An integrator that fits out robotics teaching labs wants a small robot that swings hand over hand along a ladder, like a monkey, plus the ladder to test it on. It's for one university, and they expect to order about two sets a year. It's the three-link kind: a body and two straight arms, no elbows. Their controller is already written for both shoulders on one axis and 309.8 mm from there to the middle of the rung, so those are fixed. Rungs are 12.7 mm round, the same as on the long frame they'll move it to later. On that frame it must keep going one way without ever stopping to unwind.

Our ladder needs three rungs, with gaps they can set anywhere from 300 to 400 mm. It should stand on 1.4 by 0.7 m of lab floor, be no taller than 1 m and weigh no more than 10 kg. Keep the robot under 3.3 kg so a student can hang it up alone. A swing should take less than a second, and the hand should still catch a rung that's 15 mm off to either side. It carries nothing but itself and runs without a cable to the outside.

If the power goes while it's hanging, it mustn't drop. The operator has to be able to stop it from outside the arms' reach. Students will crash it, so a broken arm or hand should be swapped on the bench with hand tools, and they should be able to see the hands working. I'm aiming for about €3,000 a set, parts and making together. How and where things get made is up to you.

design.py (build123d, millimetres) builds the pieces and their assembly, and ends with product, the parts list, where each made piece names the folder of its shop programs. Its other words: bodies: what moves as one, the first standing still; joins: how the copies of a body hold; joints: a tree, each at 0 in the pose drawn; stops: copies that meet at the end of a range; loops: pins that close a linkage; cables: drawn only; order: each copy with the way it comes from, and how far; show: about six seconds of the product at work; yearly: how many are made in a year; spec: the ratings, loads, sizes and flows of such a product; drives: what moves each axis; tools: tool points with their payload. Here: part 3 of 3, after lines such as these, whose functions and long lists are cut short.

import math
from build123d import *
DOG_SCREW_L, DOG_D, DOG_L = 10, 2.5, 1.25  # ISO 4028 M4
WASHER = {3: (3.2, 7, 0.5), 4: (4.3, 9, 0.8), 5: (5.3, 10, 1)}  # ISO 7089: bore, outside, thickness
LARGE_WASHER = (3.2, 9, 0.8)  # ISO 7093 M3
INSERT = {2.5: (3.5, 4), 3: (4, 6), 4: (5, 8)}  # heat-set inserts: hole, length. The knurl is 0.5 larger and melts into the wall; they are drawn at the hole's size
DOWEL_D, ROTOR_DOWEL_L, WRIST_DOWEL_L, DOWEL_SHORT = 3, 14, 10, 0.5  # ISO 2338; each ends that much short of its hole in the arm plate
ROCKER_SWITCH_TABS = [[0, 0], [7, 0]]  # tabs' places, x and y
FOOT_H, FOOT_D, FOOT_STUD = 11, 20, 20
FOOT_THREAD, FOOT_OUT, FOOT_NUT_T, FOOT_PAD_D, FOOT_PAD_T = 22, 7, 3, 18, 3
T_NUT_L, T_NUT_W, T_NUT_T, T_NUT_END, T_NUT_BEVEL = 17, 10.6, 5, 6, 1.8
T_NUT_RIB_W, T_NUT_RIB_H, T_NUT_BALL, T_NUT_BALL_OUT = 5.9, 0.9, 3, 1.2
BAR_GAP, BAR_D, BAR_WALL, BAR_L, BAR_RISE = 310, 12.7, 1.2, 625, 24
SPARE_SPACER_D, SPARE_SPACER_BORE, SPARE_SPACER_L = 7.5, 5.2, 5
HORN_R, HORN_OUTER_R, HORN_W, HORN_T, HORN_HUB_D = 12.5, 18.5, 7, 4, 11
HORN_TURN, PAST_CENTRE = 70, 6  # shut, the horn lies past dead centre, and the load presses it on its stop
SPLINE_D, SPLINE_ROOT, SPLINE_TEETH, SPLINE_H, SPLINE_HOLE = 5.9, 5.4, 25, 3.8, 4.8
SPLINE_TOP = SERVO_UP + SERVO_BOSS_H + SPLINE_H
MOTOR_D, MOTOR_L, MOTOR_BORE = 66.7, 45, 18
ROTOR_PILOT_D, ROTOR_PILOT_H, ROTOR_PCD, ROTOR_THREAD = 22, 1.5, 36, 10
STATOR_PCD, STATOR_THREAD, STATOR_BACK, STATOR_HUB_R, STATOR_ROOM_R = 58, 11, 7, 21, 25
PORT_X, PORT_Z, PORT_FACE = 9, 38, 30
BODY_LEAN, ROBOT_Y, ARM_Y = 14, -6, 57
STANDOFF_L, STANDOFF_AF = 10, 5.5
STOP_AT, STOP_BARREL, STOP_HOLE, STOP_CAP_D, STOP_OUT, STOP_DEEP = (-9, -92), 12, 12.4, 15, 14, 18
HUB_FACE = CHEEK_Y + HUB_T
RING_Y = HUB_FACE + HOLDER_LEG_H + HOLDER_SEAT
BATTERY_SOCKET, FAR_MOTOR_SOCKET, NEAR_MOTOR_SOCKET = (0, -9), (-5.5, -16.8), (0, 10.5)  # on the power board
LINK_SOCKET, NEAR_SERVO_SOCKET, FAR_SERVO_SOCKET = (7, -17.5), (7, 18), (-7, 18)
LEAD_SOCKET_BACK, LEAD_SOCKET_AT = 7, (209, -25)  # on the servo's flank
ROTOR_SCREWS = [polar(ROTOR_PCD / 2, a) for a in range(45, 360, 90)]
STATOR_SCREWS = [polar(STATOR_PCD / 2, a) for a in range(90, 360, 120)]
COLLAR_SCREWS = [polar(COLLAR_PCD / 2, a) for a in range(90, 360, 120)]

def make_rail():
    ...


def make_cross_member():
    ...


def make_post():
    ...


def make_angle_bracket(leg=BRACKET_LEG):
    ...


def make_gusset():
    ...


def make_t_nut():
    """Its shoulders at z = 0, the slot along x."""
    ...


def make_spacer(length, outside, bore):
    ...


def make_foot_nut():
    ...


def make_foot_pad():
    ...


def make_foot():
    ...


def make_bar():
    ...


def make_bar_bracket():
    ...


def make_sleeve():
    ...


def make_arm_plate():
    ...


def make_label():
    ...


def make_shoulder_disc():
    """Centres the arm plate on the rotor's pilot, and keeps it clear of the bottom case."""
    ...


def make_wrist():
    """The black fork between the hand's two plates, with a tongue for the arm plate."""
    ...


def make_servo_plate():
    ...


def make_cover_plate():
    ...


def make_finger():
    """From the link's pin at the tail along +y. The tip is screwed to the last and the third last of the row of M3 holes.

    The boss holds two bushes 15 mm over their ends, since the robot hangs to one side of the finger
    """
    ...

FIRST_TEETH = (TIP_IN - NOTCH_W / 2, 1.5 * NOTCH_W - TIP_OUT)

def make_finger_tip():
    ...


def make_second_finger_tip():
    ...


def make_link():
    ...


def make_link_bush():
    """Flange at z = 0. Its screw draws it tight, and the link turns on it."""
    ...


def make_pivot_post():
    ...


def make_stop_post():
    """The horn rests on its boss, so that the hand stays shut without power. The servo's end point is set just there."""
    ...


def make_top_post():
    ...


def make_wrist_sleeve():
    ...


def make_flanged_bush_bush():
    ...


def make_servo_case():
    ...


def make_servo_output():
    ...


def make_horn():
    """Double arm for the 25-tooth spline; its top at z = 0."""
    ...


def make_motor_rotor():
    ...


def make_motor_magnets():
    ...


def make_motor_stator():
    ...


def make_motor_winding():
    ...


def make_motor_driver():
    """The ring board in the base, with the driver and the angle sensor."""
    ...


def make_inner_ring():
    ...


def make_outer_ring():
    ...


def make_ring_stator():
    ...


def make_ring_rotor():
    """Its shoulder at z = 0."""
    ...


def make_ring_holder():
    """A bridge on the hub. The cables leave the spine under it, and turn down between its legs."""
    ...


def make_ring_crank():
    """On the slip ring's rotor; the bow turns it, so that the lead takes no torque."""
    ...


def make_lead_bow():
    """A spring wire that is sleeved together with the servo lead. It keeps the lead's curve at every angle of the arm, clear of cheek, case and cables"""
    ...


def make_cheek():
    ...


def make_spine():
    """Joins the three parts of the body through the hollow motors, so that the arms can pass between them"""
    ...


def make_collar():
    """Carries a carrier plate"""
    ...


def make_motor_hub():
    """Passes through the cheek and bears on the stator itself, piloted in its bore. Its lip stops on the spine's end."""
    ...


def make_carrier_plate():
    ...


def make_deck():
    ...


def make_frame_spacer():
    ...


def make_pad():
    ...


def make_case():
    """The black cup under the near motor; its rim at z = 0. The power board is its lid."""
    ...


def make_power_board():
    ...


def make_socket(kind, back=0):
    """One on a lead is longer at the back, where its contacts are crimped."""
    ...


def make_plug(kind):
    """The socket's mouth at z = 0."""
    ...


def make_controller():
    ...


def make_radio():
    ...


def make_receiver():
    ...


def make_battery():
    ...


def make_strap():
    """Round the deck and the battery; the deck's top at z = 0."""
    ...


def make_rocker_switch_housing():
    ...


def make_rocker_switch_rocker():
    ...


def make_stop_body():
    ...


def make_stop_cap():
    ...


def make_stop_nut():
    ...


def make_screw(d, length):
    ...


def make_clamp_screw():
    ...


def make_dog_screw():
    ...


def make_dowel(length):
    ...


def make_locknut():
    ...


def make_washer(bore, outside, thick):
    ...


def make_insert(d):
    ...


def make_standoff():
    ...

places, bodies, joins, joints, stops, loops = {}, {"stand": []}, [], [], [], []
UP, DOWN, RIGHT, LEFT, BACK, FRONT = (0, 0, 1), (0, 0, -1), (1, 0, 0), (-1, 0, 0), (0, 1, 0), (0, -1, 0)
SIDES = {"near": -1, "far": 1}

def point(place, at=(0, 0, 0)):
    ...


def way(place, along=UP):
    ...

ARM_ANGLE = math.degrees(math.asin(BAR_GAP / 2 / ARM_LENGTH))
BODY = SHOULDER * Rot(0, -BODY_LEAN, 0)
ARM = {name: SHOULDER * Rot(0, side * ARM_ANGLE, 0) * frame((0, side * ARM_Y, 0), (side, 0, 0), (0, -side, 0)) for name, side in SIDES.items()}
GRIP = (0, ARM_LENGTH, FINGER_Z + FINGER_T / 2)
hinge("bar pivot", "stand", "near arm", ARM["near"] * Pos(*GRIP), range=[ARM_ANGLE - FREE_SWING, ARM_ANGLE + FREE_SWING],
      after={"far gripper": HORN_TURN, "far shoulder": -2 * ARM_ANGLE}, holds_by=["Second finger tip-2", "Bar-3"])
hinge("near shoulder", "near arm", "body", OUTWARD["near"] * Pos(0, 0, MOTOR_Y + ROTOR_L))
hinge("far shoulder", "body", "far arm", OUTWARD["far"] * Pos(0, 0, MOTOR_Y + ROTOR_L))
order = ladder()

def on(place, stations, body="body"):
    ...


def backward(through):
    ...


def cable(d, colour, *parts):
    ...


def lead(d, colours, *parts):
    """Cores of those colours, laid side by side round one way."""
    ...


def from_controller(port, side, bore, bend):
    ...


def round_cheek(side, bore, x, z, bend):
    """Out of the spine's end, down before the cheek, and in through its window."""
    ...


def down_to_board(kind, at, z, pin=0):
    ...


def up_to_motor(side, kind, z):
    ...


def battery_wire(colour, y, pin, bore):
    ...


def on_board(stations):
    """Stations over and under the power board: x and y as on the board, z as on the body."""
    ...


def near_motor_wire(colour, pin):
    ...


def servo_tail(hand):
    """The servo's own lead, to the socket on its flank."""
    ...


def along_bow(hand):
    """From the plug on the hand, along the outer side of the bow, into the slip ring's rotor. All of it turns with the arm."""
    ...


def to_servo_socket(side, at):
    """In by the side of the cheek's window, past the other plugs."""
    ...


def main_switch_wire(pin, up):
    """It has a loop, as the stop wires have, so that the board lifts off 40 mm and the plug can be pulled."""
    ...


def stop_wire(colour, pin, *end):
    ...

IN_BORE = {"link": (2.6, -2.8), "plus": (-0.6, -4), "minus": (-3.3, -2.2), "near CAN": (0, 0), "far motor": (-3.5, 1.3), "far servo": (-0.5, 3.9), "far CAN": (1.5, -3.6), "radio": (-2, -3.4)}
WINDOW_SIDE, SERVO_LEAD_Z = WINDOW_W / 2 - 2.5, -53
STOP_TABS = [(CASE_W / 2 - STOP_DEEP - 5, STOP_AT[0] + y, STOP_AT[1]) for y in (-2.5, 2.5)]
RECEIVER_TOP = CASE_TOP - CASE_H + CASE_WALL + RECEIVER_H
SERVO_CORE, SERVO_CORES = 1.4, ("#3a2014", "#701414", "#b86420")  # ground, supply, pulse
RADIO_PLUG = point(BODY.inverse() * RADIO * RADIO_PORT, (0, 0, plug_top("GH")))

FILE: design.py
# Rails
#   battery, 22.2 V (25.2 V full), 9.8 A with all four drives stalled: pack -> 0.75 mm2 red and black wires -> power board J1 (XT30) -> 10 A slow fuse -> main switch on J7
#   drives, 22.2 V, 9.7 A at peak: from the battery rail through Q1. The stop button and the stop receiver lie in series in its gate lead, and either cuts all four drives;
#     a shut hand stays shut, past dead centre. The shoulders take 3.2 A rated and 6 A at peak.
#   near servo and far servo, each 7.4 V, 5 A at stall: from the drive rail through a converter of its own (U1, U2), which limits its current
#   logic, 22.2 V, 0.1 A: from the battery rail through a resettable fuse; the controller makes 5 V for the radio
#   No rail is shed on a low pack: the controller measures the drive rail over J4 and begins no swing under 21 V, and the pack's own board guards the cells.
# Consumers
#   near shoulder motor, driver and encoder inside it: 0.5 mm2 wires from J2; CAN lead from the controller
#   far shoulder motor, driver and encoder inside it: 2 x 0.5 mm2 cable from J3 through the spine; CAN lead from the controller
#   near and far servo, potentiometer inside: 3 x 0.5 mm2 from J5 and J6, through a slip ring (five 2 A ways each for supply and ground, two for the pulse) and a plug on the hand;
#     their pulses come from the controller over J4
#   controller, with the inertial unit on it: five-core link from J4 (supply, ground, drive rail's voltage, two pulses)
#   radio: four-core lead from the controller; main switch: two wires to J7; stop button and stop receiver: three wires to J8. There are no brakes.
#   The receiver's contact is shut only while the operator holds its key fob down, out of the arms' reach; fob and laptop are left out.
cables = [
    battery_wire("#b01820", -2.5, 2, IN_BORE["plus"]),
    battery_wire("black", 2.5, -2, IN_BORE["minus"]),
    near_motor_wire("#b01820", -2),
    near_motor_wire("black", 2),
    cable(3, "black", backward(round_cheek(-1, IN_BORE["far motor"], FAR_MOTOR_SOCKET[0], -43.5, 11) + down_to_board("VH", FAR_MOTOR_SOCKET, -43.5)),
          round_cheek(1, IN_BORE["far motor"], -PORT_X, -49, 11), up_to_motor(1, "XT30", -49)),
    cable(3, "white", from_controller("link", -1, IN_BORE["link"], 9), round_cheek(-1, IN_BORE["link"], LINK_SOCKET[0], -51.5, 9), down_to_board("GH5", LINK_SOCKET, -51.5)),
    cable(2, "black", from_controller("near CAN", -1, IN_BORE["near CAN"], 7), round_cheek(-1, IN_BORE["near CAN"], -PORT_X, -43, 10), up_to_motor(-1, "GH", -43)),
    cable(2, "black", from_controller("far CAN", 1, IN_BORE["far CAN"], 7), round_cheek(1, IN_BORE["far CAN"], PORT_X, -43, 7), up_to_motor(1, "GH", -43)),
    *lead(0.9, ("black", "#b01820", "white", "grey"), from_controller("radio", 1, IN_BORE["radio"], 7), round_cheek(1, IN_BORE["radio"], 0, RADIO_PLUG[2] + 9, 7),
          on(BODY, [((0, RADIO_PLUG[1] + 9, RADIO_PLUG[2] + 9), FRONT), (RADIO_PLUG, DOWN)])),
    *[core for hand in SIDES for run in (servo_tail, along_bow) for core in lead(SERVO_CORE, SERVO_CORES, run(hand))],
    *lead(SERVO_CORE, SERVO_CORES, on(BODY, [((0, -RING_Y, 0), BACK), ((0, 5 - RING_Y, -5), DOWN), ((WINDOW_SIDE, 5 - RING_Y, SERVO_LEAD_Z + 12), DOWN), ((WINDOW_SIDE, -HUB_FACE, SERVO_LEAD_Z), BACK)]),
          to_servo_socket(1, NEAR_SERVO_SOCKET)),
    *lead(SERVO_CORE, SERVO_CORES, on(BODY, [((0, RING_Y, 0), FRONT), ((IN_BORE["far servo"][0], HUB_FACE, IN_BORE["far servo"][1]), FRONT)]),
          round_cheek(-1, IN_BORE["far servo"], -WINDOW_SIDE, SERVO_LEAD_Z, 12), to_servo_socket(-1, FAR_SERVO_SOCKET)),
    *[main_switch_wire(pin, up) for pin, (up, _) in zip((2, -2), ROCKER_SWITCH_TABS)],
    stop_wire("blue", -1.25, ((-8, -14, -93), (1, 0.3, 0)), (STOP_TABS[0], RIGHT)),
    stop_wire("black", 0, ((-7, -10.5, RECEIVER_TOP), DOWN)),
    stop_wire("#b01820", 1.25, ((-7, -9, RECEIVER_TOP), DOWN)),
    cable(0.9, "blue", on_board([(STOP_TABS[1], LEFT), ((-6, -7, -97), DOWN), ((-7, -7.5, RECEIVER_TOP), DOWN)])),
]

if __name__ == "__main__":
    def copies(piece, part):
        return [place * part for place in places[piece]]

    assembly = Compound(children=[
        *copies("Rail", make_rail()),  # Rail
        *copies("Post", make_post()),  # Post
        *copies("Cross member", make_cross_member()),  # Cross member
        *copies("Angle bracket", make_angle_bracket()),  # Angle bracket
        *copies("Gusset", make_gusset()),  # Gusset
        *copies("T-nut", make_t_nut()),  # T-nut
        *copies("Slot spacer", make_spacer(SPARE_SPACER_L, SPARE_SPACER_D, SPARE_SPACER_BORE)),  # Slot spacer
        *copies("Levelling foot", make_foot()),  # Levelling foot
        *copies("Foot nut", make_foot_nut()),  # Foot nut
        *copies("Foot pad", make_foot_pad()),  # Foot pad
        *copies("Bar", make_bar()),  # Bar
        *copies("Bar bracket", make_bar_bracket()),  # Bar bracket
        *copies("Blue sleeve", make_sleeve()),  # Blue sleeve
        *copies("White sleeve", make_sleeve()),  # White sleeve
        *copies("Arm plate", make_arm_plate()),  # Arm plate
        *copies("Label", make_label()),  # Label
        *copies("Shoulder disc", make_shoulder_disc()),  # Shoulder disc
        *copies("Wrist", make_wrist()),  # Wrist
        *copies("Servo plate", make_servo_plate()),  # Servo plate
        *copies("Cover plate", make_cover_plate()),  # Cover plate
        *copies("Finger", make_finger()),  # Finger
        *copies("Finger tip", make_finger_tip()),  # Finger tip
        *copies("Second finger tip", make_second_finger_tip()),  # Second finger tip
        *copies("Link", make_link()),  # Link
        *copies("Link bush", make_link_bush()),  # Link bush
        *copies("Pivot post", make_pivot_post()),  # Pivot post
        *copies("Pivot bush", make_flanged_bush_bush()),  # Pivot bush
        *copies("Stop post", make_stop_post()),  # Stop post
        *copies("Top post", make_top_post()),  # Top post
        *copies("Wrist sleeve", make_wrist_sleeve()),  # Wrist sleeve
        *copies("Servo case", make_servo_case()),  # Servo case
        *copies("Servo output", make_servo_output()),  # Servo output
        *copies("Servo horn", make_horn()),  # Servo horn
        *copies("Motor stator", make_motor_stator()),  # Motor stator
        *copies("Motor winding", make_motor_winding()),  # Motor winding
        *copies("Motor driver", make_motor_driver()),  # Motor driver
        *copies("Motor rotor", make_motor_rotor()),  # Motor rotor
        *copies("Motor magnets", make_motor_magnets()),  # Motor magnets
        *copies("Motor bearing inner ring", make_inner_ring()),  # Motor bearing inner ring
        *copies("Motor bearing outer ring", make_outer_ring()),  # Motor bearing outer ring
        *copies("Cheek", make_cheek()),  # Cheek
        *copies("Spine", make_spine()),  # Spine
        *copies("Collar", make_collar()),  # Collar
        *copies("Motor hub", make_motor_hub()),  # Motor hub
        *copies("Ring holder", make_ring_holder()),  # Ring holder
        *copies("Slip ring", make_ring_stator()),  # Slip ring
        *copies("Slip ring rotor", make_ring_rotor()),  # Slip ring rotor
        *copies("Ring crank", make_ring_crank()),  # Ring crank
        *copies("Lead bow", make_lead_bow()),  # Lead bow
        *copies("Carrier plate", make_carrier_plate()),  # Carrier plate
        *copies("Deck", make_deck()),  # Deck
        *copies("Frame spacer", make_frame_spacer()),  # Frame spacer
        *copies("Battery pad", make_pad()),  # Battery pad
        *copies("Bottom case", make_case()),  # Bottom case
        *copies("Power board", make_power_board()),  # Power board
        *copies("Controller", make_controller()),  # Controller
        *copies("Radio module", make_radio()),  # Radio module
        *copies("Battery", make_battery()),  # Battery
        *copies("Battery strap", make_strap()),  # Battery strap
        *copies("Main switch", make_rocker_switch_housing()),  # Main switch
        *copies("Main rocker", make_rocker_switch_rocker()),  # Main rocker
        *copies("Stop button", make_stop_body()),  # Stop button
        *copies("Stop cap", make_stop_cap()),  # Stop cap
        *copies("Stop nut", make_stop_nut()),  # Stop nut
        *copies("Stop receiver", make_receiver()),  # Stop receiver
        *copies("Battery socket", make_socket("XT30")),  # Battery socket
        *copies("Stop socket", make_socket("GH3")),  # Stop socket
        *copies("Power socket", make_socket("VH")),  # Power socket
        *copies("Link socket", make_socket("GH5")),  # Link socket
        *copies("Servo socket", make_socket("MF")),  # Servo socket
        *copies("Power plug", make_plug("VH")),  # Power plug
        *copies("Link plug", make_plug("GH5")),  # Link plug
        *copies("Servo plug", make_plug("MF")),  # Servo plug
        *copies("XT30 plug", make_plug("XT30")),  # XT30 plug
        *copies("Signal plug", make_plug("GH")),  # Signal plug
        *copies("Stop plug", make_plug("GH3")),  # Stop plug
        *copies("Lead socket", make_socket("MF", LEAD_SOCKET_BACK)),  # Lead socket
        *copies("Standoff", make_standoff()),  # Standoff
        *copies("Screw M2.5x6", make_screw(2.5, 6)),  # Screw M2.5x6
        *copies("Screw M3x6", make_screw(3, 6)),  # Screw M3x6
        *copies("Screw M3x8", make_screw(3, 8)),  # Screw M3x8
        *copies("Screw M3x10", make_screw(3, 10)),  # Screw M3x10
        *copies("Screw M3x20", make_screw(3, 20)),  # Screw M3x20
        *copies("Screw M3x25", make_screw(3, 25)),  # Screw M3x25
        *copies("Screw M3x35", make_screw(3, 35)),  # Screw M3x35
        *copies("Clamp screw M4x16", make_clamp_screw()),  # Clamp screw M4x16
        *copies("Screw M4x16", make_screw(4, 16)),  # Screw M4x16
        *copies("Screw M4x20", make_screw(4, 20)),  # Screw M4x20
        *copies("Black screw M3x12", make_screw(3, 12)),  # Black screw M3x12
        *copies("Black screw M4x12", make_screw(4, 12)),  # Black screw M4x12
        *copies("Black screw M4x16", make_screw(4, 16)),  # Black screw M4x16
        *copies("Black screw M5x12", make_screw(5, 12)),  # Black screw M5x12
        *copies("Black screw M5x14", make_screw(5, 14)),  # Black screw M5x14
        *copies("Dog screw M4x10", make_dog_screw()),  # Dog screw M4x10
        *copies("Dowel 3x10", make_dowel(WRIST_DOWEL_L)),  # Dowel 3x10
        *copies("Dowel 3x14", make_dowel(ROTOR_DOWEL_L)),  # Dowel 3x14
        *copies("Locknut M3", make_locknut()),  # Locknut M3
        *copies("Washer M3", make_washer(*WASHER[3])),  # Washer M3
        *copies("Large washer M3", make_washer(*LARGE_WASHER)),  # Large washer M3
        *copies("Washer M4", make_washer(*WASHER[4])),  # Washer M4
        *copies("Washer M5", make_washer(*WASHER[5])),  # Washer M5
        *copies("Insert M2.5", make_insert(2.5)),  # Insert M2.5
        *copies("Insert M3", make_insert(3)),  # Insert M3
        *copies("Insert M4", make_insert(4)),  # Insert M4
    ])


def made(folder, material, finish):
    return {"folder": folder, "material": material, "finish": finish}


def bought(name, material, finish, grams, **more):
    return {"bought": name, "material": material, "finish": finish, "grams": grams, **more}


def tapped(d, pitch, spots, start, end):
    return [{"male": False, "d": d, "pitch": pitch, "from": [x, y, start], "to": [x, y, end]} for x, y in spots]


MOTOR = "brushless gimbal servo motor 6020, 24 V 1.6 A, 1.2 N m continuous, 2.2 N m at 3 A, hollow shaft, with CAN driver and 8192-count encoder"
SERVO = "hobby servo standard 60 g, coreless digital, 180 deg, metal gears, 7.4 V, 2 N m and 5 A at stall, 0.08 s per 60 deg"
STOP = "latching stop button 12 mm, blue mushroom cap, 1 NC, 2 A"
SWITCH = "rectangular rocker switch 21 x 15, cut-out 19.2 x 13, 1-pole, 10 A"
RING = "capsule slip ring 12.5 x 22, 12 ways of 2 A, 250 rpm"
ROBOT_GRAMS = 2889  # two arms of 389 g and a body of 2111 g, which counts both motors whole
LADDER_GRAMS = 8500
HAND_LOAD = 85  # three times the robot's weight, at the bottom of the swing
BODY_SWING = 20
SWING_CLEAR = 12  # the holding arm's turn that draws the open hand off its bar


def pose(holding_arm, body, free_arm, near_hand, far_hand, seconds):
    near, trunk, far = holding_arm + ARM_ANGLE, body + BODY_LEAN, free_arm - ARM_ANGLE
    return {"move": {"bar pivot": near, "near shoulder": trunk - near, "far shoulder": far - trunk, "near gripper": near_hand, "far gripper": far_hand}, "seconds": seconds}


product = {
    "name": "Three-link brachiating robot on its test ladder",
    "yearly": 2,
    "pieces": {
        "Rail": made("rail", "aluminium 6063-T6", "aluminium"),
        "Post": made("post", "aluminium 6063-T6", "aluminium"),
        "Cross member": made("cross_member", "aluminium 6063-T6", "aluminium"),
        "Angle bracket": made("angle_bracket", "aluminium 6063-T6", "aluminium"),
        "Bar": made("bar", "stainless steel 304", "stainless steel"),
        "Bar bracket": made("bar_bracket", "polycarbonate", "clear"),
        "Arm plate": made("arm_plate", "plywood", "#a87c4c varnish"),
        "Label": made("label", "PET", "white plastic"),
        "Shoulder disc": made("shoulder_disc", "PETG", "black plastic"),
        "Wrist": made("wrist", "PETG", "black plastic"),
        "Servo plate": made("servo_plate", "polycarbonate", "clear"),
        "Cover plate": made("cover_plate", "polycarbonate", "clear"),
        "Finger": made("finger", "aluminium 6061-T6", "aluminium"),
        "Finger tip": made("finger_tip", "PETG", "black plastic"),
        "Second finger tip": made("second_finger_tip", "PETG", "black plastic"),
        "Link": made("link", "aluminium 6061-T6", "aluminium"),
        "Link bush": made("link_bush", "brass C360", "brass"),
        "Pivot post": made("pivot_post", "stainless steel 303", "stainless steel"),
        "Top post": made("top_post", "aluminium 6061-T6", "aluminium"),
        "Wrist sleeve": made("wrist_sleeve", "aluminium 6061-T6", "aluminium"),
        "Stop post": made("stop_post", "aluminium 6061-T6", "aluminium"),
        "Cheek": made("cheek", "acrylic", "clear"),
        "Spine": made("spine", "stainless steel 304", "stainless steel"),
        "Collar": made("collar", "free-cutting steel 11SMnPb30", "blackened steel"),
        "Motor hub": made("motor_hub", "free-cutting steel 11SMnPb30", "blackened steel"),
        "Ring holder": made("ring_holder", "PETG", "black plastic"),
        "Ring crank": made("ring_crank", "PETG", "black plastic"),
        "Lead bow": made("lead_bow", "stainless spring steel 301", "stainless steel"),
        "Carrier plate": made("carrier_plate", "acrylic", "clear"),
        "Deck": made("deck", "acrylic", "clear"),
        "Frame spacer": made("frame_spacer", "aluminium 6061-T6", "aluminium"),
        "Battery pad": made("battery_pad", "foam", "black foam"),
        "Bottom case": made("bottom_case", "PETG", "#262222 plastic"),
        "Power board": made("power_board", "FR4", "white plastic"),
        "Gusset": bought("gusset bracket 85 x 85 for T-slot profile, four holes", "aluminium", "aluminium", 73),
        "T-nut": bought("T-slot nut for profile, slot 6, M5, drop-in with ball, steel", "mild steel", "blackened steel", 6.4, threads=tapped(5, 0.8, [(0, 0)], T_NUT_RIB_H, -T_NUT_T)),
        "Slot spacer": bought("steel distance bush 7.5 x 5.2 x 5", "mild steel", "blackened steel", 0.9),
        "Foot nut": {"bought": "ISO4035 M6"},
        "Foot pad": {"bought": f"FOOT {FOOT_PAD_D}x{FOOT_PAD_T}"},
        "Levelling foot": bought("levelling foot, fixed base M6 x 20, base 20, 40 kg", "zinc steel", "black plastic", 6.8,
                                 threads=[{"male": True, "d": 6, "pitch": 1, "from": [0, 0, 0], "to": [0, 0, FOOT_STUD]}]),
        "Blue sleeve": bought("rubber grip sleeve for 12.7 mm tube, 26 long, blue", "rubber EPDM", "#3a66a0 rubber", 1.5),
        "White sleeve": bought("rubber grip sleeve for 12.7 mm tube, 26 long, white", "rubber EPDM", "white rubber", 1.5),
        "Pivot bush": bought("flanged plain bush 6 x 8 x 6, flange 12, plastic", "filled pa6 with solid lubricant", "light grey plastic", 0.28),

        "Slip ring": bought(RING, "pa66", "black plastic", 7),
        "Slip ring rotor": bought(RING, "pa66", "black plastic", 2),
        "Servo case": bought(SERVO, "pa6, glass-filled", "#a01420 plastic", 58),
        "Servo output": bought(SERVO, "steel", "steel", 2, threads=tapped(3, 0.5, [(0, 0)], SPLINE_TOP, SPLINE_TOP - SPLINE_HOLE)),
        "Servo horn": bought("double servo arm 44 mm, 25-tooth spline, M3 holes", "aluminium", "dark grey paint", 3.6,
                             threads=tapped(3, 0.5, [(side * x, 0) for side in (-1, 1) for x in (HORN_R, HORN_OUTER_R)], 0, -HORN_T)),
        "Motor stator": bought(MOTOR, "aluminium", "black paint", 180,
                               threads=tapped(4, 0.7, STATOR_SCREWS, MOTOR_L, MOTOR_L - STATOR_THREAD) + tapped(3, 0.5, COLLAR_SCREWS, MOTOR_L, MOTOR_L - STATOR_BACK)),
        "Motor winding": bought(MOTOR, "copper", "copper", 108),
        "Motor driver": bought(MOTOR, "FR4", "green plastic", 10),
        "Motor rotor": bought(MOTOR, "aluminium", "#55565a paint", 85, threads=tapped(4, 0.7, ROTOR_SCREWS, 0, ROTOR_THREAD)),
        "Motor magnets": bought(MOTOR, "steel", "nickel", 43),
        "Motor bearing inner ring": bought(MOTOR, "bearing steel", "steel", 9),
        "Motor bearing outer ring": bought(MOTOR, "bearing steel", "steel", 12),
        "Controller": bought("robot controller board 85 x 58, 32-bit, inertial unit, CAN and pulse outputs, 24 V 2 W", "FR4", "#1e3020 plastic", 48),
        "Radio module": bought("Bluetooth serial module, 5 V 0.2 W", "FR4", "#1e3a6a plastic", 5),
        "Battery": bought("lithium polymer pack 6S 22.2 V 1300 mAh, XT30 socket, with protection board and thermistor", "lithium polymer", "#5a5654 plastic", 225),
        "Battery strap": bought("hook-and-loop battery strap 16 x 220", "webbing", "black fabric", 3, flexible=True),
        "Main switch": bought(SWITCH, "pa66", "black plastic", 3),
        "Main rocker": bought(SWITCH, "pa66", "black plastic", 1),
        "Stop button": bought(STOP, "nickel brass", "nickel", 5, threads=[{"male": True, "d": STOP_BARREL, "pitch": 0.75, "from": [0, 0, 0], "to": [0, 0, -STOP_BARREL]}]),
        "Stop cap": bought(STOP, "pa66", "#35607c plastic", 2),
        "Stop nut": bought(STOP, "nickel brass", "nickel", 1.1, threads=tapped(STOP_BARREL, 0.75, [(0, 0)], 0, -3)),
        "Stop receiver": bought("radio dead-man receiver 433 MHz, 5 to 30 V 0.3 W, one NO contact, with key fob", "abs", "black plastic", 7),
        "Battery socket": bought("XT30 board socket, upright, 15 A", "pa66", "#b0782a plastic", 1),
        "Power socket": bought("JST VH header, 2 pins, 10 A", "pa66", "white plastic", 0.7),
        "Link socket": bought("JST GH header, 5 pins, 1 A", "pa66", "white plastic", 0.3),
        "Stop socket": bought("JST GH header, 3 pins, 1 A", "pa66", "white plastic", 0.2),
        "Servo socket": bought("Micro-Fit 3.0 header, 3 pins, 8.5 A", "pa66", "black plastic", 0.8),
        "Lead socket": bought("Micro-Fit 3.0 in-line socket, 3 pins, 8.5 A", "pa66", "black plastic", 1.2),
        "Power plug": bought("JST VH plug, 2 pins, 10 A", "pa66", "white plastic", 0.9),
        "Link plug": bought("JST GH plug, 5 pins, 1 A", "pa66", "white plastic", 0.2),
        "Stop plug": bought("JST GH plug, 3 pins, 1 A", "pa66", "white plastic", 0.2),
        "Servo plug": bought("Micro-Fit 3.0 plug, 3 pins, 8.5 A", "pa66", "black plastic", 0.8),
        "XT30 plug": bought("XT30 plug, 15 A", "pa66", "#b0782a plastic", 1.2),
        "Signal plug": bought("JST GH plug, 4 pins, 1 A", "pa66", "white plastic", 0.2),
        "Standoff": bought("hexagon standoff M3 x 10, female-female, 5.5 across flats, brass", "brass", "brass", 1.76,
                           threads=tapped(3, 0.5, [(0, 0)], 0, STANDOFF_L / 2) + tapped(3, 0.5, [(0, 0)], STANDOFF_L, STANDOFF_L / 2)),
        **{f"Screw {size}": {"bought": f"ISO7380 {size}", "finish": "stainless steel"} for size in ("M2.5x6", "M3x6", "M3x8", "M3x10", "M3x20", "M3x25", "M3x35", "M4x16", "M4x20")},
        **{f"Black screw {size}": {"bought": f"ISO7380 {size}", "finish": "blackened steel"} for size in ("M3x12", "M4x12", "M4x16", "M5x12", "M5x14")},
        "Clamp screw M4x16": {"bought": "ISO4762 M4x16", "finish": "blackened steel"},
        "Dog screw M4x10": bought("set screw with short dog point, ISO 4028, M4 x 10", "steel", "blackened steel", 0.7,
                                  threads=[{"male": True, "d": 4, "pitch": 0.7, "from": [0, 0, 0], "to": [0, 0, DOG_L - DOG_SCREW_L]}]),
        **{f"Dowel {DOWEL_D}x{length}": {"bought": f"ISO2338 {DOWEL_D}x{length}"} for length in (WRIST_DOWEL_L, ROTOR_DOWEL_L)},
        "Large washer M3": bought("large or penny washer ISO7093 M3, 9 x 0.8, zinc steel", "zinc steel", "zinc steel", 0.35),
        "Locknut M3": {"bought": "ISO10511 M3"},
        "Washer M3": {"bought": "ISO7089 M3"},
        "Washer M4": {"bought": "ISO7089 M4", "finish": "blackened steel"},
        "Washer M5": {"bought": "ISO7089 M5", "finish": "blackened steel"},
        **{f"Insert M{d}": {"bought": f"INSERT M{d}x{length}"} for d, (_, length) in INSERT.items()},
    },
    "bodies": bodies,
    "joins": joins,
    "joints": joints,
    "stops": stops,
    "loops": loops,
    "drives": [
        *[{"joint": f"{hand} shoulder", "by": [f"Motor stator-{k}", f"Motor rotor-{k}"], "rated": 1.2, "peak": 2.2, "speed": 1200, "brake": False} for k, hand in enumerate(SIDES, 1)],
        *[{"joint": f"{hand} gripper", "by": [f"Servo case-{k}", f"Servo output-{k}"], "rated": 0.7, "peak": 2, "speed": 750, "brake": False} for k, hand in enumerate(SIDES, 1)],
    ],
    "tools": [{"on": f"Finger tip-{k}", "at": point(ARM[hand], GRIP), "payload_kg": 0} for k, hand in enumerate(SIDES, 1)],  # it carries only itself
    "cables": cables,
    "order": order,
    "show": [
        pose(-ARM_ANGLE, -BODY_LEAN, ARM_ANGLE, 0, HORN_TURN, 0.4),
        pose(SWING_CLEAR - ARM_ANGLE, -BODY_SWING, ARM_ANGLE + SWING_CLEAR / 2, 0, HORN_TURN, 0.5),
        pose(ARM_ANGLE - SWING_CLEAR, BODY_SWING, 360 - ARM_ANGLE - SWING_CLEAR / 2, 0, HORN_TURN, 2.6),
        pose(ARM_ANGLE, BODY_LEAN, 360 - ARM_ANGLE, 0, HORN_TURN, 0.5),
        pose(ARM_ANGLE, BODY_LEAN, 360 - ARM_ANGLE, 0, 0, 0.4),
        pose(ARM_ANGLE, 0, 360 - ARM_ANGLE, 0, 0, 0.7),
        pose(ARM_ANGLE, 0, 360 - ARM_ANGLE, HORN_TURN, 0, 0.5),
        pose(ARM_ANGLE, 0, 360 - ARM_ANGLE, 0, 0, 0.4),
    ],
    "spec": {"grams": ROBOT_GRAMS + LADDER_GRAMS, "volts": 22.2, "loads": [
        {"on": "Bar-2", "newtons": HAND_LOAD, "way": list(DOWN), "at": point(ARM["near"], GRIP)},
        {"on": "Finger tip-2", "newtons": HAND_LOAD, "way": way(ARM["far"], BACK), "at": point(ARM["far"] * Pos(*GRIP), (1, BAR_D / 2, FIRST_TEETH[0]))},  # the bar's pull, all on the innermost tooth
    ]},
}
